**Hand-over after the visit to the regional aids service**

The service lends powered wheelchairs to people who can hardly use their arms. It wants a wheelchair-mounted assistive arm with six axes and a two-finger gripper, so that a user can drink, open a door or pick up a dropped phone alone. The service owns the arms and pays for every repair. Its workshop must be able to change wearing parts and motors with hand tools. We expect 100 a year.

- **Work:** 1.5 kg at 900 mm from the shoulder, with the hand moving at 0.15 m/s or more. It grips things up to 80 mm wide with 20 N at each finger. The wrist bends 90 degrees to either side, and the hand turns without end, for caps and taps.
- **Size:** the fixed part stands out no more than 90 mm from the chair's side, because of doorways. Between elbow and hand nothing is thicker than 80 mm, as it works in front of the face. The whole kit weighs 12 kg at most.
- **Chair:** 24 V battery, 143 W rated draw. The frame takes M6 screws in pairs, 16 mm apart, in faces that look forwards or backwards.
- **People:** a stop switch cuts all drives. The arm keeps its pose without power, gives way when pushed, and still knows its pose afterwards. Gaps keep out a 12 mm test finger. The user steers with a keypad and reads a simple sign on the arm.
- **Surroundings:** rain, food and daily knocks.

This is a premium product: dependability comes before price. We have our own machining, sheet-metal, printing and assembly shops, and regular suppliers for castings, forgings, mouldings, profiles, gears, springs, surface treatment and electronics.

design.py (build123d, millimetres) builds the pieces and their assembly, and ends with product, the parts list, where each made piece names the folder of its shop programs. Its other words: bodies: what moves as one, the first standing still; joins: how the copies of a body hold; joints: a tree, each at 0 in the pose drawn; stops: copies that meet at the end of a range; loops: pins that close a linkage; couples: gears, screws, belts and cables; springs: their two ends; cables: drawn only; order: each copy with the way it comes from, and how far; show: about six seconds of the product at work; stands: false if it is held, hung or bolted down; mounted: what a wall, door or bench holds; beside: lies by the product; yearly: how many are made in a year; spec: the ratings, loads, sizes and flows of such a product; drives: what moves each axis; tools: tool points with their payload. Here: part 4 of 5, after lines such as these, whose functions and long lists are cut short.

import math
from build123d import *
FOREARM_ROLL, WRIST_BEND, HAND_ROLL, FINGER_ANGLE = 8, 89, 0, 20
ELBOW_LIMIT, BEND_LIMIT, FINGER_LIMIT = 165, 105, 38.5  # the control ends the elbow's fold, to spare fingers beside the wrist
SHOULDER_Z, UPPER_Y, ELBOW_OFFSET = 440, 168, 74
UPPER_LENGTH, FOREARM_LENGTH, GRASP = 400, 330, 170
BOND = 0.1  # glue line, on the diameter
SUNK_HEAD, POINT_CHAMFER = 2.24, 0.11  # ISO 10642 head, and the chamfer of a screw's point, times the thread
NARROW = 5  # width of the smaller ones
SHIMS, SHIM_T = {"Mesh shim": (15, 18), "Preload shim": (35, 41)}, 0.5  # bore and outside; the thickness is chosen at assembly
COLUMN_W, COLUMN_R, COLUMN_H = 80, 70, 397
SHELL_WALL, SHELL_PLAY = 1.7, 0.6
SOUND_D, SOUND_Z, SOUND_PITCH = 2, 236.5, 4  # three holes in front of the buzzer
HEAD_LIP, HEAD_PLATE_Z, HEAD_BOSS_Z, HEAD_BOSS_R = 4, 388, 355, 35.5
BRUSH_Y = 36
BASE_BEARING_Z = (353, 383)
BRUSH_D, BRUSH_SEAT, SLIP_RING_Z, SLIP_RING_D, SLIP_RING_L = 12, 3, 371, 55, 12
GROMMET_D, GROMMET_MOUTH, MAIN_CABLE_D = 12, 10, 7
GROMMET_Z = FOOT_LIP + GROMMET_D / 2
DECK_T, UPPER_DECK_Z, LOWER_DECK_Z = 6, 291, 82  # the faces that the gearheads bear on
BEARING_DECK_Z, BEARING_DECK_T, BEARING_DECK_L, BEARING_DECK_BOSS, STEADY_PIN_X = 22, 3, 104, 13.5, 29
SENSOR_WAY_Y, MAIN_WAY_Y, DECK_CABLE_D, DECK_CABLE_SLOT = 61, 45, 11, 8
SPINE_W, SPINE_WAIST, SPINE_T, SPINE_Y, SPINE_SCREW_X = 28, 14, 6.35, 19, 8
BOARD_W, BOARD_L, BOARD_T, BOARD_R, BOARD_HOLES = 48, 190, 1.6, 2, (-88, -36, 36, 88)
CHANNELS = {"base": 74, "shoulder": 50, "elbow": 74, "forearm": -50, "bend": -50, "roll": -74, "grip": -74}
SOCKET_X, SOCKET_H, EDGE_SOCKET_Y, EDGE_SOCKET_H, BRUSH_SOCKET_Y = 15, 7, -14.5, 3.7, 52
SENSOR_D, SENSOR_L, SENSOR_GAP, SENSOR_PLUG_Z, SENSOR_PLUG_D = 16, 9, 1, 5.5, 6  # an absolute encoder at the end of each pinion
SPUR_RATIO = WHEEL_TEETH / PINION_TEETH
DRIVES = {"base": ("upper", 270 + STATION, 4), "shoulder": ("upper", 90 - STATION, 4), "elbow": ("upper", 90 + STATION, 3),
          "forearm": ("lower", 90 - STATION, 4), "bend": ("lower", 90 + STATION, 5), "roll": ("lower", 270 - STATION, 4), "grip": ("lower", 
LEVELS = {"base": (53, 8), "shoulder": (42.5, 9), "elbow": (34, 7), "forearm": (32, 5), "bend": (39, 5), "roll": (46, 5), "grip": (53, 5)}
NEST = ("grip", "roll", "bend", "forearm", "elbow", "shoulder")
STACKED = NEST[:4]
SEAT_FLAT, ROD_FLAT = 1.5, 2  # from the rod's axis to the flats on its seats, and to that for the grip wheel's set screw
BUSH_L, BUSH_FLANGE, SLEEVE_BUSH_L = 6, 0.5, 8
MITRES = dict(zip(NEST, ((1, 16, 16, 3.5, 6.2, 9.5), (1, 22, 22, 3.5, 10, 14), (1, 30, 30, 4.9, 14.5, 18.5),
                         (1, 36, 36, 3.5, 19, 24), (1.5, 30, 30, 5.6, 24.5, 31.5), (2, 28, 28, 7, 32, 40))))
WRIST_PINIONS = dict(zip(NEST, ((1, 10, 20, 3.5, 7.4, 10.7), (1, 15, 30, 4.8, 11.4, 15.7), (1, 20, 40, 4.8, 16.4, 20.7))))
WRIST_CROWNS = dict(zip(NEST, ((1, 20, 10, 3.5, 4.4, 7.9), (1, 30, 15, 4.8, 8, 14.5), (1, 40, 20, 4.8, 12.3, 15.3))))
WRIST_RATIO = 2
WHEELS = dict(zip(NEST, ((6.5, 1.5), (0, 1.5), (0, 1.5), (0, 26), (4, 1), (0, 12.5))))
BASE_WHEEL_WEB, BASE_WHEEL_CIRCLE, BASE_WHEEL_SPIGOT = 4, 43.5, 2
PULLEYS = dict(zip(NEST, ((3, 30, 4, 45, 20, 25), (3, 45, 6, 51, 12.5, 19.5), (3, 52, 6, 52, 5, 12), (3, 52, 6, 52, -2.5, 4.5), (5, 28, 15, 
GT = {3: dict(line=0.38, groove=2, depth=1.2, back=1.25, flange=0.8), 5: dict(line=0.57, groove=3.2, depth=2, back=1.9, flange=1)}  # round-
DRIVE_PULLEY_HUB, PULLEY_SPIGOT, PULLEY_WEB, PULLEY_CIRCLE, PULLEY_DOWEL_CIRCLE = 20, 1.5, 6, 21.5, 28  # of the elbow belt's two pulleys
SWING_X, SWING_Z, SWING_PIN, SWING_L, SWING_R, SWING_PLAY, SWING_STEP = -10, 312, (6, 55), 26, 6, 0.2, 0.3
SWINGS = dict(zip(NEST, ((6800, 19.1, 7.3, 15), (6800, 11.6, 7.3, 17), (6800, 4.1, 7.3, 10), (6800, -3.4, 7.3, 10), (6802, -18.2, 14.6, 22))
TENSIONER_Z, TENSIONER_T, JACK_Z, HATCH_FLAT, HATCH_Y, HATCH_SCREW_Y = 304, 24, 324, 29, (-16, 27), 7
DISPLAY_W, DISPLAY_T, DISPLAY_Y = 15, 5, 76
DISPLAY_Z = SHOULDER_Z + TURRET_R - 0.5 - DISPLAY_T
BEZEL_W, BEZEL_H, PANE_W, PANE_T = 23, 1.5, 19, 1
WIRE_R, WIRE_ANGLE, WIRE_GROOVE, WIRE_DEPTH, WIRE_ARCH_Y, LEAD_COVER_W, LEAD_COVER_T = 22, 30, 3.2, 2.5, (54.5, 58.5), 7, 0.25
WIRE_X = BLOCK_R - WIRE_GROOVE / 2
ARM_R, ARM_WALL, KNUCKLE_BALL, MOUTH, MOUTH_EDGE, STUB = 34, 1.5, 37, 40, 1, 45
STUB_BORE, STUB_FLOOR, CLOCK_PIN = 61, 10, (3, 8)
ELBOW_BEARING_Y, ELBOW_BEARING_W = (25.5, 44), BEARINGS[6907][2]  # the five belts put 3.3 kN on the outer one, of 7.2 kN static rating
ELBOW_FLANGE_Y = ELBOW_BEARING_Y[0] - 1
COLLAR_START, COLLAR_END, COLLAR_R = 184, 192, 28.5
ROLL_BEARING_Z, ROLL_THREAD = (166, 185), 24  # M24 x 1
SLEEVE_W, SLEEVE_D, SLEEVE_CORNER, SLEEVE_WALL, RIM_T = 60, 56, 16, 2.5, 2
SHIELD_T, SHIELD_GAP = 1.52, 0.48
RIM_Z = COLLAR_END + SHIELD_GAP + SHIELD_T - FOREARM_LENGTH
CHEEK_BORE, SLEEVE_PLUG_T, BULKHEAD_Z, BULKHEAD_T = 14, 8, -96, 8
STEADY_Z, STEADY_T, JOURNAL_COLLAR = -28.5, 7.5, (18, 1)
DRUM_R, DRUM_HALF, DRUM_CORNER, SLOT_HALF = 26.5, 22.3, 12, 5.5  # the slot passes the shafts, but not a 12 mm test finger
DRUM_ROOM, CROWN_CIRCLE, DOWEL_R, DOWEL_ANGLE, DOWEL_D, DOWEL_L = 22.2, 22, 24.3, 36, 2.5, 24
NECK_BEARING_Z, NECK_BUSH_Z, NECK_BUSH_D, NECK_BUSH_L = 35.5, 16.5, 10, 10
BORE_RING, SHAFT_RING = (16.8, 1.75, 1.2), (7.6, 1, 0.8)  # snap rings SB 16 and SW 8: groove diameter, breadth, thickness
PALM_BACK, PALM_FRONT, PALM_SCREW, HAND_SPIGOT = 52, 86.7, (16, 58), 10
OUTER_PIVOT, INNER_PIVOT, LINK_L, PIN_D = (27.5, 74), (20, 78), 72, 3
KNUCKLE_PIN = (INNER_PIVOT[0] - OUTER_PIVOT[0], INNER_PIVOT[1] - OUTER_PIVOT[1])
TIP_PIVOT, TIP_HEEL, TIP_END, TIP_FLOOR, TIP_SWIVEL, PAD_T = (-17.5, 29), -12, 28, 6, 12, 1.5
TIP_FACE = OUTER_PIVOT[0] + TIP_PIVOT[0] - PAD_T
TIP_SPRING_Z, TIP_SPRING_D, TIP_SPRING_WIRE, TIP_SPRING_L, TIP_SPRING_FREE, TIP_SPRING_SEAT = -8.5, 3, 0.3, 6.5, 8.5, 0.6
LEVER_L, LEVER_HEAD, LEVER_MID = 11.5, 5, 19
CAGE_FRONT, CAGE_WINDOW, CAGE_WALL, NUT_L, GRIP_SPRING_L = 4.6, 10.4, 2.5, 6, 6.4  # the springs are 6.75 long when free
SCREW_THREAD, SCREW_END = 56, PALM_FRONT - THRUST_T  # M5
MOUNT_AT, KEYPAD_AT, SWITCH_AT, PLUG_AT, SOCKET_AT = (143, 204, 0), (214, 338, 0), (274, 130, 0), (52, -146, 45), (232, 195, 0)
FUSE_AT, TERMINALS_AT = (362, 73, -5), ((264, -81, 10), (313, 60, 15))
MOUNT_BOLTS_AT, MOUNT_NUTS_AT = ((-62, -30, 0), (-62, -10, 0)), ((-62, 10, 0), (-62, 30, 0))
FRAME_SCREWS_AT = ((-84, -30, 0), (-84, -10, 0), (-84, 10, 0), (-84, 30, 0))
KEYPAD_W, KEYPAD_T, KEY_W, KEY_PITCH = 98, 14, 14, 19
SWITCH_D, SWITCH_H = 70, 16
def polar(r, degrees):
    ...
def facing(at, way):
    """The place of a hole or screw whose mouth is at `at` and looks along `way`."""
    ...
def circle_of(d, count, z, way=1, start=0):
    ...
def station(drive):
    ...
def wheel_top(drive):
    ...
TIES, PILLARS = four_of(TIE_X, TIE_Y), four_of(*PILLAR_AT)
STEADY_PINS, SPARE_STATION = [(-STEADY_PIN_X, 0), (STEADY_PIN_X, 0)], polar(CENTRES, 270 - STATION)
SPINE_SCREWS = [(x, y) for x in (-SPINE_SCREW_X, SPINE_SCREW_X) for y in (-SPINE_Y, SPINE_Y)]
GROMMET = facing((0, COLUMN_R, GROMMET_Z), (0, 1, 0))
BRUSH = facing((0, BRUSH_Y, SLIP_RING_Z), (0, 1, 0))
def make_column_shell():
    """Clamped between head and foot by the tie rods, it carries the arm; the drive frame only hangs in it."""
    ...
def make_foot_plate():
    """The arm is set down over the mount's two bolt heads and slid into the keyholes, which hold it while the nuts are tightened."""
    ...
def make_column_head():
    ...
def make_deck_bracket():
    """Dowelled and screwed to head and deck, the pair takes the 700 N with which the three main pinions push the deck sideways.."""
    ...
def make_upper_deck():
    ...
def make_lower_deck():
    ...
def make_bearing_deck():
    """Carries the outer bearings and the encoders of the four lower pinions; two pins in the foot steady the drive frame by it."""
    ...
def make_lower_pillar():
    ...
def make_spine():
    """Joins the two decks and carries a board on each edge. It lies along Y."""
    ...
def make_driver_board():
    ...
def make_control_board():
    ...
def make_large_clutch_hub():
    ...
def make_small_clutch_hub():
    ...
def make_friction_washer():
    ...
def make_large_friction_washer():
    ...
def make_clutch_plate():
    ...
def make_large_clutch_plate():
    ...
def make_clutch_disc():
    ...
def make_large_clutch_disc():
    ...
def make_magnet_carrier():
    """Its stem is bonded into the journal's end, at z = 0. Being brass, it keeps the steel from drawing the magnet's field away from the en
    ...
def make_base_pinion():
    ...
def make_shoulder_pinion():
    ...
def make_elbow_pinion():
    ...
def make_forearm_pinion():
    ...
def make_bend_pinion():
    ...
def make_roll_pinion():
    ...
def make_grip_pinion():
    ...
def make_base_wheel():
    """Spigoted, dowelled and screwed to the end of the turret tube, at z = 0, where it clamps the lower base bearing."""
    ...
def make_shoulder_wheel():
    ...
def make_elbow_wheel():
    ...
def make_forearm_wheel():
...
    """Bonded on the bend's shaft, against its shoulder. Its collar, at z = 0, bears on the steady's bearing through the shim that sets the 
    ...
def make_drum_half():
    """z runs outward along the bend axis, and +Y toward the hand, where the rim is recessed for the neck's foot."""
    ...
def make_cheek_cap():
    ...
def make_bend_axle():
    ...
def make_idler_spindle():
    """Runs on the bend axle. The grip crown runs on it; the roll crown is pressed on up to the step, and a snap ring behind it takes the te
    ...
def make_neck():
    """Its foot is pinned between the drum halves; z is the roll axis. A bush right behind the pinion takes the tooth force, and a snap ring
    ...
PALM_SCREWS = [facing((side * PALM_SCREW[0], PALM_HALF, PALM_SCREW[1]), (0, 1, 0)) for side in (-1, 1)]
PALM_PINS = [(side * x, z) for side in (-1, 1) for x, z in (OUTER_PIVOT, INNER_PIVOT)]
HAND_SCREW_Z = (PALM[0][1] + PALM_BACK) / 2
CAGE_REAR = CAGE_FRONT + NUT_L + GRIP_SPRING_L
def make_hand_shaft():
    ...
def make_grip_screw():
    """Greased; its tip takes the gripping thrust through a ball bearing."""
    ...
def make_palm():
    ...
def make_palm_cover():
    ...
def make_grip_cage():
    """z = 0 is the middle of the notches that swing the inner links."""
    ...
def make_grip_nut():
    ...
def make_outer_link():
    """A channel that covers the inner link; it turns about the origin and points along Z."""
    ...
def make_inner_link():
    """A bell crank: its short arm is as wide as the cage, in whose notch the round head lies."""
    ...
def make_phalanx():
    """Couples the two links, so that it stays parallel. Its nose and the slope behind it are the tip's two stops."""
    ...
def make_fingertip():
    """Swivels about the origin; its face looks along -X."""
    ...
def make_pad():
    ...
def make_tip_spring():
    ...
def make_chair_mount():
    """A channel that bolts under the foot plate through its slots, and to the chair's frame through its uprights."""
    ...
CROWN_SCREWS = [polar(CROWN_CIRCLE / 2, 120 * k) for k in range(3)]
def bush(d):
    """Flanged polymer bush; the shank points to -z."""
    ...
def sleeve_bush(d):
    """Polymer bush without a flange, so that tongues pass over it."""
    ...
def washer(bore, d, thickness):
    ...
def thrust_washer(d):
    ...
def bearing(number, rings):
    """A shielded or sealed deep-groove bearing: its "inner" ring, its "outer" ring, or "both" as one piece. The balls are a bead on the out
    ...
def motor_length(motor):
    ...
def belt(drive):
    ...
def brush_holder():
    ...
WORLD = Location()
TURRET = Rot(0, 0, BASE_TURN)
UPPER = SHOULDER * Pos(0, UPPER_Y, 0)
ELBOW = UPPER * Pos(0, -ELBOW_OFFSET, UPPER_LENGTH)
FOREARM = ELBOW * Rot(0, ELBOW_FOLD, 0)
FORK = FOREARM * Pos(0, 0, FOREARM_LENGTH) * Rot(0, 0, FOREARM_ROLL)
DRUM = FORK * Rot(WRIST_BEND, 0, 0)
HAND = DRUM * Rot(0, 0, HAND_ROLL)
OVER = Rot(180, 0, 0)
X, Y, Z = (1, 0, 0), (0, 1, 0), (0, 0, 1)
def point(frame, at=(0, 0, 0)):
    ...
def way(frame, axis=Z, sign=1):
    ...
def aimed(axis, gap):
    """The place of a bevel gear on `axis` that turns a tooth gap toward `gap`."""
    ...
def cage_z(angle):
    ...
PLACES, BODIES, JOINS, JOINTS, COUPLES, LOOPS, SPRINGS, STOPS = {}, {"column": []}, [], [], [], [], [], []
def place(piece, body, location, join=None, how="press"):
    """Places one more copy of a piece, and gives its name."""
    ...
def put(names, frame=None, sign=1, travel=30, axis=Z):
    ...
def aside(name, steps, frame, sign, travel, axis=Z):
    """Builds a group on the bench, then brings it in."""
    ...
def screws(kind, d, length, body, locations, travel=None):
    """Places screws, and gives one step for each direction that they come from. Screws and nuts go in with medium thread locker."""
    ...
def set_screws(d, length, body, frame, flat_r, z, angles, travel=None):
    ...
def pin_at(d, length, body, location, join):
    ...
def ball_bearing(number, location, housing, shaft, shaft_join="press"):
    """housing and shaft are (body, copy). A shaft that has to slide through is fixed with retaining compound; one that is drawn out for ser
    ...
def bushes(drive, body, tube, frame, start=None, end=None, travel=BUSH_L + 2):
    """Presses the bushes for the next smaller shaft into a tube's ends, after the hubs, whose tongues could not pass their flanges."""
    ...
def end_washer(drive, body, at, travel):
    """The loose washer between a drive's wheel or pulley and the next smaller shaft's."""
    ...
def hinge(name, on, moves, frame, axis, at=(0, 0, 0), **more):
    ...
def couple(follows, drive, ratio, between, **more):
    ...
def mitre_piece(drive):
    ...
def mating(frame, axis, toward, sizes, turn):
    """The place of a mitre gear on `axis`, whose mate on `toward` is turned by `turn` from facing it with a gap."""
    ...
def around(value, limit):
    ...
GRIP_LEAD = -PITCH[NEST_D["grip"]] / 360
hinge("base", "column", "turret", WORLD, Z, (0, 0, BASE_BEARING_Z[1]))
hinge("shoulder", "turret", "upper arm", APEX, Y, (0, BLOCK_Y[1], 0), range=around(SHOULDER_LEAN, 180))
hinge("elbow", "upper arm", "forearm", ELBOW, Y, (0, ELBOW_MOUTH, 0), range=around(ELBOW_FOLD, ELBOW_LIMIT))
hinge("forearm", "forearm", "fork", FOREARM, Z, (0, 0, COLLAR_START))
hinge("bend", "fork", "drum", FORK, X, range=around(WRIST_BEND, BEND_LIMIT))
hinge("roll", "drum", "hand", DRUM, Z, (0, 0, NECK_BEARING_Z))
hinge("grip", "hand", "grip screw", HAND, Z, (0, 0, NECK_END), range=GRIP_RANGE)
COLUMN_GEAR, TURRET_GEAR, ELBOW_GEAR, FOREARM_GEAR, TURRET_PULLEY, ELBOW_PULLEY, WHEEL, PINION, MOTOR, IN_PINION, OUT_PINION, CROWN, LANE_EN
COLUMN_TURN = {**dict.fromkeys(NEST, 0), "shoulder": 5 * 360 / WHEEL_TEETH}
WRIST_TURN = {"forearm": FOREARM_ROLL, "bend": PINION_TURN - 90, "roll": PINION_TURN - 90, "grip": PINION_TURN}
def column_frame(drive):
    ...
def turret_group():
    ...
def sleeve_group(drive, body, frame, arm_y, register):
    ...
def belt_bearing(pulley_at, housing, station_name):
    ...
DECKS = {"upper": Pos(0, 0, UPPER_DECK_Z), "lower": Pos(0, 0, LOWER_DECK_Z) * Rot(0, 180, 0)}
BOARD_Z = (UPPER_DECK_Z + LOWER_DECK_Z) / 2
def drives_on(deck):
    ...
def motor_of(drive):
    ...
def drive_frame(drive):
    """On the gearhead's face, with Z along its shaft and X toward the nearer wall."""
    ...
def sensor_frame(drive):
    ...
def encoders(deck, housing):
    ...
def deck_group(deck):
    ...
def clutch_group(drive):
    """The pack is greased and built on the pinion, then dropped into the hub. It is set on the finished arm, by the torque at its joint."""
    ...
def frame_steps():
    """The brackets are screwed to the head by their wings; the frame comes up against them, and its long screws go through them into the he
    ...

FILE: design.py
def fit_wheel(drive):
    body, at, travel = f"column {drive} shaft", TURRET * Pos(0, 0, wheel_top(drive)) * Rot(0, 0, -COLUMN_TURN[drive]), wheel_top(drive) + 30
    shaft, end = f"{body.capitalize()}-1", column_shaft_end(drive)
    WHEEL[drive] = place(f"{drive.title()} wheel", body, at, None if drive in STACKED else shaft, "glue")
    step = put(WHEEL[drive], WORLD, -1, travel)
    if drive == "grip":
        return [step, *set_screws(3, 4, body, at, ROD_FLAT, -LEVELS[drive][1] - WHEELS[drive][0] / 2, [0])]
    if drive in STACKED:
        return [step, end_washer(drive, body, column_frame(drive) * Pos(0, 0, end), travel)]
    return [step, *bushes(drive, body, shaft, column_frame(drive), end=end, travel=travel)]

def column_steps():
    head, low = place("Column head", "column", WORLD), BASE_BEARING_Z[0]
    WHEEL["base"] = place("Base wheel", "turret", TURRET * Pos(0, 0, low))
    steps = [put(head), encoders("upper", head), put([place("Needle bearing", "column", Pos(*station(drive), HEAD_BOSS_Z), head) for drive in drives_on("upper")], WORLD, -1, 25),
             *aside("turret", turret_group(), WORLD, 1, 400),
             put(ball_bearing(6810, TURRET * Pos(0, 0, low), ("column", head), ("turret", "Turret tube-1")), WORLD, -1, 350),
             put(WHEEL["base"], WORLD, -1, 350), *screws("sunk", 3, 10, "turret", [TURRET * p for p in circle_of(BASE_WHEEL_CIRCLE, 6, low - BASE_WHEEL_WEB, -1)]),
             put(place("Brush holder", "column", BRUSH, head, "glue"), BRUSH, 1, 45), *fit_wheel("shoulder"), *fit_wheel("elbow"), *frame_steps()]
    lower = [*deck_group("lower"), put(ball_bearing(6802, Pos(0, 0, LOWER_DECK_Z - DECK_T), ("column", "Lower deck-1"), ("column forearm shaft", "Column forearm shaft-1"), None), WORLD, -1, 10)]
    for drive in drives_on("lower"):
        lower += clutch_group(drive)
    lower += [put([place("Lower pillar", "column", Pos(*p, BEARING_DECK_Z)) for p in PILLARS], WORLD, -1, 65), *screws("cap", 4, 16, "column", [Pos(*p, LOWER_DECK_Z) for p in PILLARS], 100)]
    steps += [*aside("lower deck", lower, WORLD, -1, 160), *screws("sunk", 3, 12, "column", [DECKS["lower"] * Pos(*p, DECK_T) for p in SPINE_SCREWS], LOWER_DECK_Z)]
    for drive in drives_on("lower"):
        steps += fit_wheel(drive)
    deck, shell, foot, cover = place("Bearing deck", "column", WORLD), place("Column shell", "column", WORLD), place("Foot plate", "column", WORLD), place("Turret cover", "turret", TURRET)
    bearings = [put(deck), encoders("lower", deck),
                *[put(ball_bearing(688, Pos(*station(drive), BEARING_DECK_Z - NARROW), ("column", deck), (f"{drive} pinion", PINION[drive]), None), WORLD, 1, 8) for drive in drives_on("lower")]]
    return [*steps, *aside("bearing deck", bearings, WORLD, -1, 20),
            *screws("cap", 4, 12, "column", [facing((*p, BEARING_DECK_Z - BEARING_DECK_T), (0, 0, -1)) for p in PILLARS]),
            put([place("Tie rod", "column", Pos(*p, COLUMN_H - 1)) for p in TIES], WORLD, -1, 400),             *aside("shell", [put(shell), put(place("Sound membrane", "column", facing((SHELL_WALL - COLUMN_W / 2, 0, SOUND_Z), X), shell, "glue"), WORLD, 1, 20, X)], WORLD, -1, 400),
            put(place("Strain relief", "column", GROMMET, shell, "snap"), WORLD, -1, 15),
            *aside("foot", [put(foot), put([pin_at(4, 16, "column", Pos(*p, 1), foot) for p in STEADY_PINS], WORLD, 1, 10)], WORLD, -1, 20),
            put([place("Sleeve nut", "column", Pos(*p, 0) * OVER) for p in TIES], WORLD, -1, 16),
            put(place("Display", "turret", TURRET * Pos(0, DISPLAY_Y, DISPLAY_Z), "Shoulder block-1", "glue"), WORLD, 1, 10),
            put(place("Cover gasket", "turret", TURRET * Pos(0, 0, BLOCK_Z), "Turret plate-1", "glue"), WORLD, 1, 80),
            *aside("cover", [put(cover), put(place("Display pane", "turret", TURRET * Pos(0, DISPLAY_Y, BEZEL_Z - PANE_T), cover, "glue"), WORLD, 1, 5)], WORLD, 1, 80),
            *screws("sunk", 3, 8, "turret", [TURRET * p for p in COVER_SCREWS])]


KNUCKLES = [UPPER, UPPER * Pos(0, 0, UPPER_LENGTH) * Rot(0, 180, 0)]


def tensioner_group(tube):
    frame, (pin_d, pin_l) = place("Tensioner frame", "upper arm", UPPER, tube, "glue"), SWING_PIN
    steps, jacks = [put(frame)], []
    for drive, (_, y, _, angle) in SWINGS.items():
        at, kind = UPPER * Pos(SWING_X, y, SWING_Z) * aimed(Y, Z) * Rot(0, 0, angle), "Elbow {}" if drive == "elbow" else "{}"
        arm = place(kind.format("belt arm").capitalize(), "upper arm", at)
        rollers = [put(place(kind.format("belt roller").capitalize(), "upper arm", at * Pos(SWING_L, 0, z), arm, "glue"), at, 1 if z else -1, 8) for z in roller_zs(drive)]
        steps += aside(f"{drive} belt arm", [put(arm), *rollers], UPPER, 1, 30, X)
        length, slope = 12 if drive == "elbow" else 8, math.radians(angle)
        tip = SWING_X - SWING_R / math.cos(slope) + (JACK_Z - SWING_Z - 4 * (0.5 - POINT_CHAMFER)) * math.tan(slope)
        jacks += screws("set", 4, length, "upper arm", [UPPER * facing((tip - length, jack_y(drive), JACK_Z), (-1, 0, 0))], 25)
    return [*steps, put(pin_at(pin_d, pin_l, "upper arm", UPPER * facing((SWING_X, 1.5 - pin_l / 2, SWING_Z), Y), frame), UPPER, 1, 65, Y), *jacks]


def upper_arm_group():
    tube = place("Upper arm tube", "upper arm", UPPER)
    steps = [put(tube), *aside("tensioner", tensioner_group(tube), UPPER, 1, 60)]
    for frame, z in zip(KNUCKLES, (CLOCK_Z, UPPER_LENGTH - CLOCK_Z)):
        knuckle = place("Knuckle", "upper arm", frame, tube, "glue")
        steps += [put(knuckle, frame, -1, 30), put(pin_at(*CLOCK_PIN, "upper arm", UPPER * facing((-ARM_R, 0, z), X), knuckle), UPPER, -1, 10, X)]
    return steps


def belt_steps():
    """Lane by lane through the knuckles' backs: a thrust washer and a pulley at each end, and the belt, which is fed down the tube and slid on while its roller is swung back.
    A clip closes each stack, and each belt is tensioned through the hatch. Belts are changed the same way."""
    steps = []
    for drive, outer in reversed(list(zip(PULLEYS, NEST[1:]))):
        pitch, *_, start, end = PULLEYS[drive]
        for (body, _, frame), register in zip(LANE_ENDS[drive], (TURRET_PULLEY, ELBOW_PULLEY)) if drive in STACKED else ():
            register[drive] = place(f"{drive.title()} pulley", body, frame * Pos(0, 0, start))
            steps += [end_washer(outer, body, frame * Pos(0, 0, start - BUSH_FLANGE + 0.05), 60), put(register[drive], frame, 1, 60)]
            if drive == "grip":
                at = frame * Pos(0, 0, end)
                steps.append({"put": [place("Pulley clip", body, at)], "path": [way(at, X, -6), way(at, Z, 30)]})
        BELT[drive] = place(f"{drive.title()} belt", "upper arm", UPPER * Pos(0, start + GT[pitch]["flange"] + 0.1, 0))
        steps.append({"put": [BELT[drive]], "in_place": "threaded"})
    for frame in KNUCKLES:
        steps += [put(place("Joint cap", "upper arm", frame), UPPER, 1, 25, Y), *screws("button", 3, 6, "upper arm", [frame * p for p in CAP_SCREWS])]
    return [*steps, put(place("Belt hatch", "upper arm", UPPER), UPPER, -1, 20, X), *screws("sunk", 3, 10, "upper arm", [UPPER * p for p in HATCH_SCREWS])]


def elbow_group():
    frame, (near, far) = FOREARM * ALONG_Y, ELBOW_BEARING_Y
    head, hub, sleeve = place("Elbow head", "forearm", FOREARM), place("Elbow hub", "forearm", frame), place("Elbow sleeve", "upper arm", ELBOW * ALONG_Y)
    pulley_at, shaft, carrier = frame * Pos(0, 0, ELBOW_PULLEY_Y), ("elbow forearm shaft", "Elbow forearm shaft-1"), "forearm"
    cartridge = [put(hub), put(ball_bearing(6802, frame * Pos(0, 0, MITRES["forearm"][5]), ("forearm", hub), shaft, "glue"), frame, -1, 12),
                 put([pin_at(3, 8, "forearm", pulley_at * at, hub) for at in circle_of(PULLEY_DOWEL_CIRCLE, 2, PULLEY_SPIGOT - 4.5, start=30)], frame, 1, 10)]
    ELBOW_PULLEY["elbow"] = driven = place("Elbow pulley", "forearm", pulley_at)
    for drive in reversed(NEST[:4]):
        cartridge += sleeve_group(drive, f"elbow {drive} shaft", mating(FOREARM, Y, Z, MITRES[drive], WRIST_TURN[drive] - 90), ELBOW_OFFSET, ELBOW_GEAR)
        hinge(f"elbow {drive} shaft", carrier, f"elbow {drive} shaft", ELBOW, Y, (0, ELBOW_MOUTH, 0))
        carrier = f"elbow {drive} shaft"
    return [put(head), *aside("elbow cartridge", cartridge, frame, 1, 45), *screws("sunk", 3, 10, "forearm", [frame * Pos(*p, ELBOW_FLANGE_Y) for p in ELBOW_SCREWS]),
            put(ball_bearing(6907, frame * Pos(0, 0, near), ("upper arm", sleeve), ("forearm", hub)), frame, 1, 85), put(sleeve, frame, 1, 85),
            put(ball_bearing(6907, frame * Pos(0, 0, far), ("upper arm", sleeve), ("forearm", hub)), frame, 1, 65),
            put(place("Preload shim", "forearm", frame * Pos(0, 0, far + ELBOW_BEARING_W)), frame, 1, 60), put(driven, frame, 1, 60),
            *screws("cap", 3, 12, "forearm", [pulley_at * p for p in circle_of(PULLEY_CIRCLE, 6, PULLEY_WEB)], 60), belt_bearing(pulley_at, ("forearm", driven), "elbow")]


def pin(length, body, frame, at, join):
    return pin_at(PIN_D, length, body, frame * facing((at[0], -length / 2, at[1]), Y), join)


def finger_group(side, frame):
    """Gives the steps, and leaves the finger ready to be laid into the palm."""
    outer_at, inner_at = [frame * Pos(x, 0, z) * Rot(0, FINGER_ANGLE, 0) for x, z in (OUTER_PIVOT, INNER_PIVOT)]
    knuckle = outer_at * Pos(0, 0, LINK_L) * Rot(0, -FINGER_ANGLE, 0)
    tip_at, body = knuckle * Pos(TIP_PIVOT[0], 0, TIP_PIVOT[1]), f"{side} phalanx"
    phalanx, tip = place("Phalanx", body, knuckle), place("Fingertip", f"{side} tip", tip_at)
    spring_at = tip_at * facing((-TIP_FLOOR - TIP_SPRING_SEAT, 0, TIP_SPRING_Z), X)
    spring = place("Tip spring", body, spring_at)
    hinge(f"{side} outer link", "hand", f"{side} outer link", outer_at, Y)
    hinge(f"{side} inner link", "hand", f"{side} inner link", inner_at, Y)
    hinge(body, f"{side} outer link", body, knuckle, Y)
    hinge(f"{side} tip", body, f"{side} tip", tip_at, (0, -1, 0), range=[0, TIP_SWIVEL])
    STOPS.extend({"joint": f"{side} tip", "at": angle, "between": [tip, phalanx]} for angle in (0, TIP_SWIVEL))
    SPRINGS.append({"copy": spring, "from": [f"{side} tip", point(spring_at)], "to": [body, point(spring_at, (0, 0, TIP_SPRING_L))]})
    head = polar(LEVER_L, 180 + LEVER_MID)
    LOOPS.append({"between": [f"{side} inner link", body], "at": point(inner_at, (0, 0, LINK_L)), "axis": way(frame, Y)})
    LOOPS.append({"between": ["cage", f"{side} inner link"], "type": "slot", "at": point(inner_at, (head[0], 0, head[1])), "axis": way(frame, Y), "along": way(frame, X)})
    pad = place("Pad", f"{side} tip", tip_at * Pos(-TIP_FACE, 0, (TIP_HEEL + TIP_END) / 2) * aimed((-1, 0, 0), Z), tip, "glue")
    return [put(phalanx), put(spring, frame, -1, 12, X), put(tip, frame, -1, 20, X), put(pin(16, body, knuckle, TIP_PIVOT, phalanx), frame, 1, 20, Y), put(pad, frame, -1, 5, X),
            put(place("Inner link", f"{side} inner link", inner_at), inner_at, -1, 15), put(pin(10, body, knuckle, KNUCKLE_PIN, phalanx), frame, 1, 15, Y),
            put(place("Outer link", f"{side} outer link", outer_at), outer_at, 1, 40, X), put(pin(16, body, knuckle, (0, 0), phalanx), frame, 1, 20, Y)]


def hand_group():
    palm, shaft, neck = place("Palm", "hand", HAND), place("Hand shaft", "hand", HAND), place("Neck", "drum", DRUM)
    cage_at = HAND * Pos(0, 0, cage_z(FINGER_ANGLE))
    cage = [put(place("Grip cage", "cage", cage_at)), put(place("Grip nut", "cage", cage_at * Pos(0, 0, -CAGE_FRONT - NUT_L)), HAND, 1, 20, Y),
            put(place("Grip spring", "cage", cage_at * Pos(0, 0, GRIP_SPRING_L - CAGE_REAR) * OVER), HAND, 1, 20, Y)]
    JOINTS.append({"name": "cage", "type": "slide", "on": "hand", "moves": "cage", "at": point(cage_at), "axis": way(HAND)})
    grip_screw = place("Grip screw", "grip screw", HAND * Rot(0, 0, 180))
    for drive, body, on in (("roll", "hand", shaft), ("grip", "grip screw", grip_screw)):
        OUT_PINION[drive] = place(f"{drive.title()} bevel pinion", body, DRUM * aimed(Z, (-1, 0, 0)), on, "glue")
    couple("cage", "grip", GRIP_LEAD, ["Grip nut-1", grip_screw])
    spindle = [put(shaft), put(ball_bearing(688, DRUM * Pos(0, 0, NECK_BEARING_Z), ("drum", neck), ("hand", shaft)), HAND, -1, 30),
               put(place("Shaft snap ring", "hand", HAND * Pos(0, 0, NECK_BEARING_Z - SHAFT_RING[2]), shaft, "snap"), HAND, -1, 28)]
    roll_unit = [put(neck), put(place("Neck bush", "drum", DRUM * Pos(0, 0, NECK_BUSH_Z), neck), HAND, -1, 12), *aside("hand shaft", spindle, HAND, 1, 35),
                 put(place("Bore snap ring", "drum", DRUM * Pos(0, 0, NECK_BEARING_Z + NARROW), neck, "snap"), HAND, 1, 15), put(OUT_PINION["roll"], HAND, -1, 10),
                 *bushes("roll", "hand", shaft, HAND, WRIST_PINIONS["roll"][4], PALM_BACK),
                 put([place("Drum dowel", "drum", DRUM * facing((-DOWEL_L / 2, *p), X), neck) for p in DOWELS], DRUM, 1, 25, X)]
    steps = [put(palm), *aside("roll unit", roll_unit, HAND, -1, 12), *set_screws(4, 8, "hand", HAND, HAND_SPIGOT / 2 - 0.6, HAND_SCREW_Z, [0], 20),
             put([place("Thrust bearing shaft washer", "grip screw", HAND * Pos(0, 0, SCREW_END), grip_screw, "glue"),
                  place("Thrust bearing housing washer", "hand", HAND * Pos(0, 0, PALM_FRONT) * OVER, palm, "glue")], HAND, 1, 20, Y),
             *aside("cage", cage, HAND, 1, 20, Y), *aside("grip screw", [put(grip_screw), put(OUT_PINION["grip"], HAND, -1, 8)], HAND, -1, 80),
             put(place("E-clip", "grip screw", HAND * Pos(0, 0, PALM_BACK + BUSH_FLANGE) * Rot(0, 0, -90)), HAND, 1, 15, Y)]
    for side, turn in (("left", 0), ("right", 180)):
        steps += aside(f"{side} finger", finger_group(side, HAND * Rot(0, 0, turn)), HAND, 1, 25, Y)
    return [*steps, put(place("Palm cover", "hand", HAND), HAND, 1, 10, Y), *screws("sunk", 3, 10, "hand", [HAND * p for p in PALM_SCREWS]),
            put([pin(22, "hand", HAND, p, palm) for p in PALM_PINS], HAND, 1, 25, Y)]


def wrist_shaft_steps(drive, carrier):
    body = f"wrist {drive} shaft"
    shaft = place(body.capitalize(), body, FOREARM * Rot(0, 0, WRIST_TURN[drive]))
    IN_PINION[drive] = place(f"{drive.title()} bevel pinion", body, FORK * Rot(0, 0, -WRIST_RATIO * WRIST_BEND) * aimed((0, 0, -1), (-1, 0, 0)), shaft, "glue")
    hinge(body, carrier, body, FOREARM, Z, (0, 0, COLLAR_START))
    journal = [put(place("Bend journal", body, FORK * Pos(0, 0, STEADY_Z + SHIM_T), shaft, "glue"), FOREARM, 1, 20)] if drive == "bend" else []
    return [put(shaft), *journal, put(IN_PINION[drive], FOREARM, 1, 20), *bushes(drive, body, shaft, FOREARM, end=FOREARM_LENGTH - WRIST_PINIONS[drive][4])]


def drum_steps():
    crown_at, groups = DRUM * aimed((-1, 0, 0), Z), []
    for side in (-1, 1):
        at = DRUM * aimed((side, 0, 0), (0, side, 0))
        half = place("Drum half", "drum", at)
        JOINS.extend([half, f"Drum dowel-{k}", "press"] for k in (1, 2))
        groups.append([put(half), put(ball_bearing(686, at * Pos(0, 0, DRUM_HALF - NARROW), ("drum", half), ("fork", "Bend axle-1")), at, 1, 8)])
    spindle = place("Idler spindle", "roll crown", crown_at)
    CROWN.update(bend=place("Bend crown gear", "drum", crown_at), roll=place("Roll crown gear", "roll crown", crown_at, spindle), grip=place("Grip crown gear", "grip crown", crown_at))
    clip = place("Shaft snap ring", "roll crown", crown_at * Pos(0, 0, WRIST_CROWNS["roll"][5]), spindle, "snap")
    hinge("roll crown", "drum", "roll crown", DRUM, X)
    hinge("grip crown", "roll crown", "grip crown", DRUM, X)
    groups[0] += [put(CROWN["bend"], crown_at, -1, 15), *screws("sunk", 3, 10, "drum", [crown_at * Pos(*p, DRUM_HALF) for p in CROWN_SCREWS]),
                  *aside("idlers", [put(spindle), put(CROWN["grip"], crown_at, 1, 20), put(CROWN["roll"], crown_at, 1, 15), put(clip, crown_at, 1, 5)], crown_at, -1, 15)]
    return [*aside("geared drum half", groups[0], DRUM, -1, 45, X), *aside("hand", hand_group(), DRUM, 1, 60, X), *aside("plain drum half", groups[1], DRUM, 1, 20, X)]


def forearm_group():
    """Built from the hand up, on the innermost shaft."""
    bend, roll, grip = wrist_shaft_steps("bend", "fork"), wrist_shaft_steps("roll", "wrist bend shaft"), wrist_shaft_steps("grip", "wrist roll shaft")
    tube_at, long_way = FOREARM * Rot(0, 0, WRIST_TURN["forearm"]), FOREARM_LENGTH
    tube = place("Wrist forearm shaft", "fork", tube_at)
    sleeve, bulkhead = place("Wrist sleeve", "fork", FORK), place("Wrist bulkhead", "fork", FORK * Pos(0, 0, BULKHEAD_Z), tube, "glue")
    steady = place("Wrist steady", "fork", FORK * Pos(0, 0, STEADY_Z), sleeve, "glue")
    STOPS.extend({"joint": "bend", "at": angle, "between": ["Neck-1", steady]} for angle in around(WRIST_BEND, BEND_LIMIT))
    rings = ball_bearing(6802, FORK * Pos(0, 0, STEADY_Z - NARROW), ("fork", steady), ("wrist bend shaft", "Bend journal-1"), None)
    fork = [put(sleeve), *aside("steady", [put(steady), put(rings, FORK, 1, 8)], FORK, 1, 70),
            *aside("wrist forearm shaft", [put(tube), put(bulkhead, FORK, 1, 12), *bushes("forearm", "fork", tube, tube_at, end=FOREARM_TUBE_END)], FORK, -1, 60),
            *screws("sunk", 3, 8, "fork", [FORK * p for p in BULKHEAD_SCREWS])]
    steps = [*grip, *aside("wrist roll shaft", roll, FORK, -1, long_way), *aside("wrist bend shaft", bend, FORK, -1, long_way), *drum_steps(),
             put(place("Mesh shim", "wrist bend shaft", FORK * Pos(0, 0, STEADY_Z)), FORK, -1, long_way),
             *aside("sleeve", fork, FORK, -1, long_way + 40), put(place("Bend axle", "fork", FORK * facing((0, 0, 0), X)), FORK, 1, 60, X)]
    for side in (-1, 1):
        at = FORK * facing((0, 0, 0), (side, 0, 0))
        steps += [put(place("Cheek cap", "fork", at), at, 1, 12), *screws("sunk", 3, 12, "fork", [at * Pos(0, 0, SLEEVE_W / 2 + 2.5)])]
    collar, hub, (near, far) = place("Forearm collar", "forearm", FOREARM), place("Roll hub", "fork", FORK), ROLL_BEARING_Z
    arm_tube = place("Forearm tube", "forearm", FOREARM, collar, "glue")
    plug = place("Forearm plug", "forearm", FOREARM, arm_tube, "glue")
    near_rings, far_rings = [ball_bearing(6805, FOREARM * Pos(0, 0, z), ("forearm", collar), ("fork", hub)) for z in (near, far)]
    # The hub is pressed into the far bearing while the near seat is empty, so a tube anvil backs that inner ring.
    # The near bearing follows under a sleeve that bears on both its rings, with the hub's flange on the anvil and a split shim between collar and shield.
    housing = [put(collar), put(far_rings, FORK, 1, 10),
               *aside("roll hub", [put(hub), put(place("Roll shield", "fork", FORK * Pos(0, 0, RIM_Z - SHIELD_T), hub, "glue"), FORK, -1, 40)], FORK, 1, 40),
               put(near_rings, FORK, -1, 15),
               put(place("Roll nut", "fork", FOREARM * Pos(0, 0, near) * OVER), FORK, -1, 10), put(arm_tube, FORK, -1, 30), put(plug, FORK, -1, 20),
               put(ball_bearing(6802, FOREARM * Pos(0, 0, MITRES["forearm"][5]), ("forearm", plug), ("fork", tube), "glue"), FORK, -1, 10)]
    steps += [*aside("forearm tube", housing, FORK, -1, 210), *screws("sunk", 3, 10, "fork", [FORK * p for p in SLEEVE_SCREWS])]
    # These gears slide on by hand, so no press force reaches the wrist; each is bonded against a 0.1 feeler, which sets its shaft's end float
    for drive in reversed(NEST[:4]):
        body, shaft = "fork" if drive == "forearm" else f"wrist {drive} shaft", f"Wrist {drive} shaft-1"
        FOREARM_GEAR[drive] = place(mitre_piece(drive), body, FOREARM * Rot(0, 0, WRIST_TURN[drive]), shaft, "glue")
        steps += [put(FOREARM_GEAR[drive], FORK, -1, 25), *bushes(drive, body, shaft, FOREARM, MITRES[drive][4], travel=20)]
    return steps


def beside(piece, at):
    return place(piece, "column", Pos(*at[:2], 0) * Rot(0, 0, at[2]))


BESIDE = [beside("Chair mount", MOUNT_AT), beside("Keypad", KEYPAD_AT), beside("Stop switch", SWITCH_AT), beside("Arm plug", PLUG_AT), beside("Chair socket", SOCKET_AT),
          beside("Fuse holder", FUSE_AT), *[beside("Battery terminal", at) for at in TERMINALS_AT], *[beside("Mount bolt", at) for at in MOUNT_BOLTS_AT],
          *[beside("Mount nut", at) for at in MOUNT_NUTS_AT], *[beside("Frame screw", at) for at in FRAME_SCREWS_AT]]
ORDER = [*column_steps(),
         *aside("upper arm", upper_arm_group(), UPPER, 1, 75, Y), *screws("sunk", 4, 8, "upper arm", [KNUCKLES[0] * p for p in KNUCKLE_SCREW_PLACES]),
         *aside("elbow", elbow_group(), UPPER, -1, 75, Y), *screws("sunk", 4, 8, "upper arm", [KNUCKLES[1] * p for p in KNUCKLE_SCREW_PLACES]),
         *belt_steps(),
         *aside("forearm", forearm_group(), FOREARM, 1, 45), *screws("sunk", 3, 6, "forearm", [FOREARM * p for p in PLUG_SCREW_PLACES]),
         *[put(name, WORLD, 1, 30) for name in BESIDE]]

# From each axis back to its motor. In the arm and the wrist each shaft turns in the next larger one, and is counted from it.
couple("wrist bend shaft", "bend", -WRIST_RATIO, [IN_PINION["bend"], CROWN["bend"]])
for drive in ("roll", "grip"):
    couple(f"{drive} crown", drive, 1 / WRIST_RATIO, [CROWN[drive], OUT_PINION[drive]])
    couple(f"wrist {drive} shaft", f"{drive} crown", -WRIST_RATIO, [IN_PINION[drive], CROWN[drive]])
for drive in NEST[:4]:
    couple(f"elbow {drive} shaft", "forearm" if drive == "forearm" else f"wrist {drive} shaft", -1, [ELBOW_GEAR[drive], FOREARM_GEAR[drive]])
for drive in NEST[:5]:
    couple(f"turret {drive} shaft", "elbow" if drive == "elbow" else f"elbow {drive} shaft", None, [TURRET_PULLEY[drive], ELBOW_PULLEY[drive]], belt=BELT[drive])
for drive in NEST:
    couple(f"column {drive} shaft", "shoulder" if drive == "shoulder" else f"turret {drive} shaft", 1, [COLUMN_GEAR[drive], TURRET_GEAR[drive]])
    couple(f"{drive} motor", f"column {drive} shaft", -SPUR_RATIO, [PINION[drive], WHEEL[drive]])
    couple(f"{drive} clutch", "base", -SPUR_RATIO, [PINION[drive], WHEEL[drive]])
couple("base pinion", "base", -SPUR_RATIO, [PINION["base"], WHEEL["base"]])


# ================================================================ cables
def routed(d, corners, frame=WORLD, body="column", finish="black rubber"):
    """A lead inside the robot: straight runs between corners, bent to a little over three diameters."""
    corners = [Vector(*p) for p in corners]
    ways = [(b - a).normalized() for a, b in zip(corners, corners[1:])]
    spots = [(corners[0], ways[0])]
    for corner, before, after in zip(corners[1:], ways, ways[1:]):
        lead = 3.2 * d * math.tan(math.acos(min(1, before.dot(after))) / 2)
        spots += [(corner - before * lead, before), (corner + after * lead, after)]
    spots.append((corners[-1], ways[-1]))
    spots = [s for s, following in zip(spots, spots[1:]) if (following[0] - s[0]).dot(s[1]) > 0.5] + spots[-1:]
    return {"d": d, "finish": finish, "through": [[body, point(frame, tuple(p)), way(frame, tuple(w))] for p, w in spots]}


def lying(d, points, finish="black rubber"):
    """A cable on the floor, through (x, y); a third number lifts it over what lies there."""
    points = [Vector(p[0], p[1], p[2] if len(p) > 2 else d / 2) for p in points]
    ways = [(b - a).normalized() for a, b in zip(points, points[1:])]
    ways = [ways[0], *[(a + b).normalized() for a, b in zip(ways, ways[1:])], ways[-1]]
    return {"d": d, "finish": finish, "through": [["column", point(WORLD, tuple(p)), way(WORLD, tuple(w))] for p, w in zip(points, ways)]}


BOARD_FACE = SPINE_W / 2 + BOARD_T
PLUG_TOP, EDGE_X, GAP_Z = BOARD_FACE + SOCKET_H, BOARD_FACE + EDGE_SOCKET_H, BOARD_Z + EDGE_SOCKET_Y
MOTOR_LANE, SENSOR_LANE, BRUSH_LANE, SENSOR_LEAD_D = 34, 30.8, 215, 2.5


def motor_lead(drive):
    (x, y), motor, z = station(drive), motor_of(drive), BOARD_Z + CHANNELS[drive]
    side, start = math.copysign(1, x), point(drive_frame(drive), (0, 0, 4 - motor_length(motor)))[2]
    lane = Vector(side * MOTOR_LANE, math.copysign(SOCKET_X, y), start)
    encoder = Vector(x, y, start) + (lane - Vector(x, y, start)).normalized() * motor["encoder"][0] / 2
    return routed(3, [tuple(encoder), tuple(lane), (lane.X, lane.Y, z), (side * PLUG_TOP, lane.Y, z)])


def sensor_lead(drive):
    (x, y), deck, z = station(drive), DRIVES[drive][0], BOARD_Z + CHANNELS[drive]
    side, end, start = math.copysign(1, x), math.copysign(1, y), point(sensor_frame(drive), (0, 0, SENSOR_PLUG_Z))[2]
    height, lane = GAP_Z + (1 if deck == "upper" else -1) * (7 + 1.5 * end), (side * 2.3, end * (SENSOR_WAY_Y + 1.5))
    wide = (side * 8, end * (SENSOR_WAY_Y - 1))  # beside the main cable
    through = [(*lane, start - 15), (*lane, height)] if deck == "upper" else [(*wide, 30), (*lane, 60), (*lane, 100), (*wide, 125), (*wide, height)]
    return routed(SENSOR_LEAD_D, [(x, y + end * (SENSOR_D - BOND) / 2, start), (x, end * (SENSOR_WAY_Y - 2), start), *through, (side * SENSOR_LANE, end * 46, height),
                                  (side * SENSOR_LANE, -end * (SOCKET_X - 4), height), (side * SENSOR_LANE, -end * SOCKET_X, z), (side * PLUG_TOP, -end * SOCKET_X, z)], finish="grey rubber")


def brush_lead(shift):
    """One of the two pairs that run side by side from the brushes to the control board."""
    y, z, socket = SENSOR_WAY_Y - 2.5, BOARD_Z + BRUSH_SOCKET_Y, -SOCKET_X + shift
    corners = [(0, y, SLIP_RING_Z), (0, y, BRUSH_LANE), (0, 26.1, BRUSH_LANE), (-SENSOR_LANE, 26.1, BRUSH_LANE), (-SENSOR_LANE, -SOCKET_X, BRUSH_LANE), (-SENSOR_LANE, -SOCKET_X, z)]
    return routed(1.2, [(shift, BRUSH_Y + 4, SLIP_RING_Z + shift), *[[v + shift for v in p] for p in corners], (-PLUG_TOP, socket, z + shift)], finish="grey rubber")


def display_lead(shift):
    """One of the two pairs from the slip ring: up the turret tube, along the plate's groove, round the block's, and into the display's bed."""
    r, y, low, z = WIRE_X + shift, WIRE_WAY[-1][1], BASE_BEARING_Z[1] - 3, BLOCK_Z - 1
    plate = [(*polar(WIRE_R + 4, WIRE_ANGLE), low - 1.6), (*polar(WIRE_R, WIRE_ANGLE), low + 1), (*polar(WIRE_R, WIRE_ANGLE), z)]
    beside_it, middle = Vector(*polar(shift, WIRE_ANGLE - 90)), sum(WIRE_ARCH_Y) / 2
    over = [(x, middle, SHOULDER_Z + up) for x, up in (polar(r, angle) for angle in range(0, 90, 15))]
    return routed(1.2, [*[tuple(Vector(*p) + beside_it) for p in plate], *[(x + shift, along, z) for x, along in WIRE_WAY[1:]], (r, y, BLOCK_Z + 8), *over,
                        (0, middle, SHOULDER_Z + r), (0, DISPLAY_Y - DISPLAY_W / 2, SHOULDER_Z + r)], TURRET, "turret", "grey rubber")


def on_floor(at, x, y, z):
    return point(Pos(*at[:2], 0) * Rot(0, 0, at[2]), (x, y, z))


MAIN_CABLE = routed(MAIN_CABLE_D, [(-EDGE_X, BOARD_W / 2, GAP_Z), (-EDGE_X, 33, GAP_Z), (0, 59, GAP_Z), (0, 59, 132), (0, MAIN_WAY_Y - 0.5, 100), (0, MAIN_WAY_Y - 0.5, GROMMET_Z), (0, COLUMN_R + 24, GROMMET_Z)])

MAIN_CABLE["through"] += lying(MAIN_CABLE_D, [
    (0, 100, GROMMET_Z), (3, 125, 11), (36, 150, 9), (80, 134), (115, 98), (138, 56), (142, -10), (112, -74), (61, -118), (-5, -131), (-74, -105), (-121, -50), (-136, 14), (-122, 75),
    (-75, 122), (-10, 132), (55, 109), (97, 55), (108, -12), (91, -70), (46, -106), (-9, -114), (-67, -91), (-109, -44), (-125, 14), (-110, 68), (-65, 108), (-5, 118), (60, 115, 11),
    (108, 72), (128, 10), (120, -55, 11), (95, -103, 11), on_floor(PLUG_AT, 35, 0, 7.5), on_floor(PLUG_AT, 20, 0, 7.5)])["through"][1:]
KEYPAD_COIL = [(140, 336), (110, 350), (77, 371), (18, 376), (-24, 327), (-22, 261), (18, 223), (73, 232), (123, 269), (129, 318, 5), (90, 354, 5), (28, 358), (-12, 318), (-8, 268), (28, 236),
               (80, 244), (114, 285), (103, 335, 8), (58, 362, 8), (34, 335, 8), (67, 286, 5), (105, 243, 10), (122, 204, 10), (133, 165, 6), (145, 98, 5), (150, 55)]
BATTERY_COIL = [(300, 172), (350, 121), (405, 72), (432, 28), (430, -26), (392, -73), (341, -85), (297, -60), (279, -14), (294, 27), (341, 50), (385, 38), (398, 0), (380, -46), (341, -58),
                (309, -36), (305, 8, 7.5), (330, 32, 7.5), (352, 42, 7.5)]

# Supply: 24 V from the chair's battery, by the battery lead with its 7.5 A fuse, the D-sub pair and the main cable (two pins and cores a pole), to the control board.
# The motors take 5.7 A with all seven at their ratings, and 7.7 A with all seven bridges at their limits.
# Rails: VM, 24 V 8 A, behind the stop relay and a soft-start transistor, for the bridges; +24V, 0.5 A, behind the keypad's on/off switch; +5V, 0.5 A, from a converter on each board.
# The stop switch (switch lead, D-sub, main cable) feeds both the self-holding relay and the transistor's gate, so it cuts all drives whatever the processor does,
# and they stay off when it is let go; the gearheads' no-back locks then hold the arm. No brakes and no fan.
# Each motor has a channel with a servo processor and a bridge that limits at 1.67 A (large) or 0.42 to 0.89 A; one six-core lead carries motor and encoder, one four-core lead its pose encoder (SSI).
# Driver board, by the bus cable (VM, +24V, I2C): base, shoulder, forearm and grip. Control board: elbow, bend and roll.
# Keypad: +5V, CAN and its on/off switch, by its lead, the D-sub and the main cable. Display: +5V by a fuse of its own and a serial line, by two twisted pairs on each side of the slip ring.
CABLES = [*[motor_lead(drive) for drive in DRIVES], *[sensor_lead(drive) for drive in DRIVES],
          routed(4, [(-EDGE_X, -BOARD_W / 2, GAP_Z), (-EDGE_X, -44, GAP_Z), (EDGE_X, -44, GAP_Z), (EDGE_X, -BOARD_W / 2, GAP_Z)]),
          *[brush_lead(shift) for shift in (-0.5, 0.5)],
          *[display_lead(shift) for shift in (-0.65, 0.65)],
          MAIN_CABLE,
          lying(3, [on_floor(KEYPAD_AT, -KEYPAD_W / 2, 0, 6), *KEYPAD_COIL, (179, 29), (215, 1), (249, -26), (298, -72, 6), (342, -94), (398, -80), (438, -28), (440, 30), (411, 77), (355, 126), (304, 178), (268, 197, 6),
                    on_floor(SOCKET_AT, 20, 3, 7.5)]),
          lying(2.5, [on_floor(SWITCH_AT, 1 - SWITCH_D / 2, 0, 3.5), (226, 136), (205, 156), (175, 151), (151, 118), (159, 83), (195, 73), (223, 103), (216, 135, 4), (186, 148, 4), (158, 122),
                      (166, 90), (196, 82), (219, 108, 4), (228, 150, 4), (234, 170, 6), on_floor(SOCKET_AT, 2, -16, 7.5)]),
          lying(5, [on_floor(SOCKET_AT, 20, -2, 7.5), (268, 190, 6), *BATTERY_COIL, on_floor(FUSE_AT, 0, -8, 6)]),
          lying(4, [on_floor(FUSE_AT, 15, 0, 6), (390, 58, 6), (408, 30, 7), (412, -16, 7), (389, -56, 7), (349, -73, 7), (308, -75, 9), on_floor(TERMINALS_AT[0], 22, 0, 3)], "#e8585a rubber"),
          lying(3, [on_floor(FUSE_AT, -15, 0, 5), on_floor(TERMINALS_AT[1], 22, 0, 3)])]


def copies(piece, shape):
    return [location * shape for location in PLACES[piece]]


if __name__ == "__main__":
    assembly = Compound(children=[
        *copies("Chair mount", make_chair_mount()),  # Chair mount
        *copies("Column head", make_column_head()),  # Column head
        *copies("Base wheel", make_base_wheel()),  # Base wheel
        *copies("Turret tube", make_turret_tube()),  # Turret tube
        *copies("Turret plate", make_turret_plate()),  # Turret plate
        *copies("Column shoulder shaft", make_column_shoulder_shaft()),  # Column shoulder shaft
        *copies("Column elbow shaft", make_column_elbow_shaft()),  # Column elbow shaft
        *copies("Column forearm shaft", make_column_forearm_shaft()),  # Column forearm shaft
        *copies("Column bend shaft", make_column_bend_shaft()),  # Column bend shaft
        *copies("Column roll shaft", make_column_roll_shaft()),  # Column roll shaft
        *copies("Column grip shaft", make_column_grip_shaft()),  # Column grip shaft
        *copies("Shoulder block", make_shoulder_block()),  # Shoulder block
        *copies("Shoulder hub", make_shoulder_hub()),  # Shoulder hub
        *copies("Hub nut", make_hub_nut()),  # Hub nut
        *copies("Turret elbow shaft", make_turret_elbow_shaft()),  # Turret elbow shaft
        *copies("Turret forearm shaft", make_turret_forearm_shaft()),  # Turret forearm shaft
        *copies("Turret bend shaft", make_turret_bend_shaft()),  # Turret bend shaft
        *copies("Turret roll shaft", make_turret_roll_shaft()),  # Turret roll shaft
        *copies("Turret grip shaft", make_turret_grip_shaft()),  # Turret grip shaft
        *copies("Elbow drive pulley", make_elbow_drive_pulley()),  # Elbow drive pulley
        *copies("Elbow pulley", make_elbow_pulley()),  # Elbow pulley
        *copies("Forearm pulley", make_forearm_pulley()),  # Forearm pulley
        *copies("Bend pulley", make_bend_pulley()),  # Bend pulley
        *copies("Roll pulley", make_roll_pulley()),  # Roll pulley
        *copies("Grip pulley", make_grip_pulley()),  # Grip pulley
        *copies("Shoulder wheel", make_shoulder_wheel()),  # Shoulder wheel
        *copies("Elbow wheel", make_elbow_wheel()),  # Elbow wheel
        *copies("Deck bracket", make_deck_bracket()),  # Deck bracket
        *copies("Upper deck", make_upper_deck()),  # Upper deck
        *copies("Spine", make_spine()),  # Spine
        *copies("Friction washer", make_friction_washer()),  # Friction washer
        *copies("Clutch plate", make_clutch_plate()),  # Clutch plate
        *copies("Large clutch hub", make_large_clutch_hub()),  # Large clutch hub
        *copies("Driver board", make_driver_board()),  # Driver board
        *copies("Control board", make_control_board()),  # Control board
        *copies("Lower deck", make_lower_deck()),  # Lower deck
        *copies("Forearm wheel", make_forearm_wheel()),  # Forearm wheel
        *copies("Bend wheel", make_bend_wheel()),  # Bend wheel
        *copies("Roll wheel", make_roll_wheel()),  # Roll wheel
        *copies("Grip wheel", make_grip_wheel()),  # Grip wheel
        *copies("Small clutch hub", make_small_clutch_hub()),  # Small clutch hub
        *copies("Column shell", make_column_shell()),  # Column shell
        *copies("Foot plate", make_foot_plate()),  # Foot plate
        *copies("Turret cover", make_turret_cover()),  # Turret cover
        *copies("Upper arm tube", make_upper_arm_tube()),  # Upper arm tube
        *copies("Tensioner frame", make_tensioner_frame()),  # Tensioner frame
        *copies("Knuckle", make_knuckle()),  # Knuckle
        *copies("Joint cap", make_joint_cap()),  # Joint cap
        *copies("Elbow head", make_elbow_head()),  # Elbow head
        *copies("Elbow hub", make_elbow_hub()),  # Elbow hub
        *copies("Elbow sleeve", make_elbow_sleeve()),  # Elbow sleeve
        *copies("Elbow forearm shaft", make_elbow_forearm_shaft()),  # Elbow forearm shaft
        *copies("Elbow bend shaft", make_elbow_bend_shaft()),  # Elbow bend shaft
        *copies("Elbow roll shaft", make_elbow_roll_shaft()),  # Elbow roll shaft
        *copies("Elbow grip shaft", make_elbow_grip_shaft()),  # Elbow grip shaft
        *copies("Belt hatch", make_belt_hatch()),  # Belt hatch
        *copies("Wrist bend shaft", make_wrist_bend_shaft()),  # Wrist bend shaft
        *copies("Wrist roll shaft", make_wrist_roll_shaft()),  # Wrist roll shaft
        *copies("Wrist grip shaft", make_wrist_grip_shaft()),  # Wrist grip shaft
        *copies("Wrist forearm shaft", make_wrist_forearm_shaft()),  # Wrist forearm shaft
        *copies("Wrist sleeve", make_wrist_sleeve()),  # Wrist sleeve
        *copies("Wrist bulkhead", make_wrist_bulkhead()),  # Wrist bulkhead
        *copies("Drum half", make_drum_half()),  # Drum half
        *copies("Idler spindle", make_idler_spindle()),  # Idler spindle
        *copies("Palm", make_palm()),  # Palm
        *copies("Hand shaft", make_hand_shaft()),  # Hand shaft
        *copies("Neck", make_neck()),  # Neck
        *copies("Grip cage", make_grip_cage()),  # Grip cage
        *copies("Grip nut", make_grip_nut()),  # Grip nut
        *copies("Grip screw", make_grip_screw()),  # Grip screw
        *copies("Phalanx", make_phalanx()),  # Phalanx
        *copies("Fingertip", make_fingertip()),  # Fingertip
        *copies("Tip spring", make_tip_spring()),  # Tip spring
        *copies("Pad", make_pad()),  # Pad
        *copies("Inner link", make_inner_link()),  # Inner link
        *copies("Outer link", make_outer_link()),  # Outer link
        *copies("Palm cover", make_palm_cover()),  # Palm cover
        *copies("Bend axle", make_bend_axle()),  # Bend axle
        *copies("Cheek cap", make_cheek_cap()),  # Cheek cap
        *copies("Forearm collar", make_forearm_collar()),  # Forearm collar
        *copies("Roll hub", make_roll_hub()),  # Roll hub
        *copies("Forearm tube", make_forearm_tube()),  # Forearm tube
        *copies("Forearm plug", make_forearm_plug()),  # Forearm plug
        *copies("Roll shield", make_roll_shield()),  # Roll shield
        *copies("Roll nut", make_roll_nut()),  # Roll nut
        *copies("Base pinion", make_base_pinion()),  # Base pinion
        *copies("Shoulder pinion", make_shoulder_pinion()),  # Shoulder pinion
        *copies("Elbow pinion", make_elbow_pinion()),  # Elbow pinion
        *copies("Forearm pinion", make_forearm_pinion()),  # Forearm pinion
        *copies("Bend pinion", make_bend_pinion()),  # Bend pinion
        *copies("Roll pinion", make_roll_pinion()),  # Roll pinion
        *copies("Grip pinion", make_grip_pinion()),  # Grip pinion
        *copies("Large friction washer", make_large_friction_washer()),  # Large friction washer
        *copies("Large clutch plate", make_large_clutch_plate()),  # Large clutch plate
        *copies("Clutch disc", make_clutch_disc()),  # Clutch disc
        *copies("Large clutch disc", make_large_clutch_disc()),  # Large clutch disc
        *copies("Lower pillar", make_lower_pillar()),  # Lower pillar
        *copies("Bearing deck", make_bearing_deck()),  # Bearing deck
        *copies("Cover gasket", make_cover_gasket()),  # Cover gasket
        *copies("Display pane", make_display_pane()),  # Display pane
        *copies("Belt arm", make_belt_arm()),  # Belt arm
        *copies("Elbow belt arm", make_elbow_belt_arm()),  # Elbow belt arm
        *copies("Wrist steady", make_wrist_steady()),  # Wrist steady
        *copies("Bend journal", make_bend_journal()),  # Bend journal
        *copies("Magnet carrier", make_magnet_carrier()),  # Magnet carrier
        *copies("Lead cover", make_lead_cover()),  # Lead cover
        *copies("Elbow belt roller", bearing(6802, "both")),  # Elbow belt roller
        *copies("Belt roller", bearing(6800, "both")),  # Belt roller
        *copies("Bearing 6802 inner ring", bearing(6802, "inner")),  # Bearing 6802 inner ring
        *copies("Bearing 6802 outer ring", bearing(6802, "outer")),  # Bearing 6802 outer ring
        *copies("Bearing 6902 inner ring", bearing(6902, "inner")),  # Bearing 6902 inner ring
        *copies("Bearing 6902 outer ring", bearing(6902, "outer")),  # Bearing 6902 outer ring
        *copies("Bearing 6907 inner ring", bearing(6907, "inner")),  # Bearing 6907 inner ring
        *copies("Bearing 6907 outer ring", bearing(6907, "outer")),  # Bearing 6907 outer ring
        *copies("Bearing 6805 inner ring", bearing(6805, "inner")),  # Bearing 6805 inner ring
        *copies("Bearing 6805 outer ring", bearing(6805, "outer")),  # Bearing 6805 outer ring
        *copies("Bearing 6808 inner ring", bearing(6808, "inner")),  # Bearing 6808 inner ring
        *copies("Bearing 6808 outer ring", bearing(6808, "outer")),  # Bearing 6808 outer ring
        *copies("Bearing 6810 inner ring", bearing(6810, "inner")),  # Bearing 6810 inner ring
        *copies("Bearing 6810 outer ring", bearing(6810, "outer")),  # Bearing 6810 outer ring
        *copies("Bearing 686 inner ring", bearing(686, "inner")),  # Bearing 686 inner ring
        *copies("Bearing 686 outer ring", bearing(686, "outer")),  # Bearing 686 outer ring
        *copies("Bearing 688 inner ring", bearing(688, "inner")),  # Bearing 688 inner ring
        *copies("Bearing 688 outer ring", bearing(688, "outer")),  # Bearing 688 outer ring
        *copies("Bend belt", belt("bend")),  # Bend belt
        *copies("Elbow belt", belt("elbow")),  # Elbow belt
        *copies("Forearm belt", belt("forearm")),  # Forearm belt
        *copies("Grip belt", belt("grip")),  # Grip belt
        *copies("Roll belt", belt("roll")),  # Roll belt
        *copies("Brush holder", brush_holder()),  # Brush holder
        *copies("Bush 11", bush(11)),  # Bush 11
        *copies("Bush 15", bush(15)),  # Bush 15
        *copies("Bush 20", bush(20)),  # Bush 20
        *copies("Bush 5", bush(5)),  # Bush 5
        *copies("Bush 8", bush(8)),  # Bush 8
        *copies("Sleeve bush 5", sleeve_bush(5)),  # Sleeve bush 5
        *copies("Sleeve bush 8", sleeve_bush(8)),  # Sleeve bush 8
        *copies("Sleeve bush 11", sleeve_bush(11)),  # Sleeve bush 11
        *copies("Thrust washer 5", thrust_washer(5)),  # Thrust washer 5
        *copies("Thrust washer 8", thrust_washer(8)),  # Thrust washer 8
        *copies("Thrust washer 11", thrust_washer(11)),  # Thrust washer 11
        *copies("Thrust washer 15", thrust_washer(15)),  # Thrust washer 15
        *copies("Mesh shim", washer(*SHIMS["Mesh shim"], SHIM_T)),  # Mesh shim
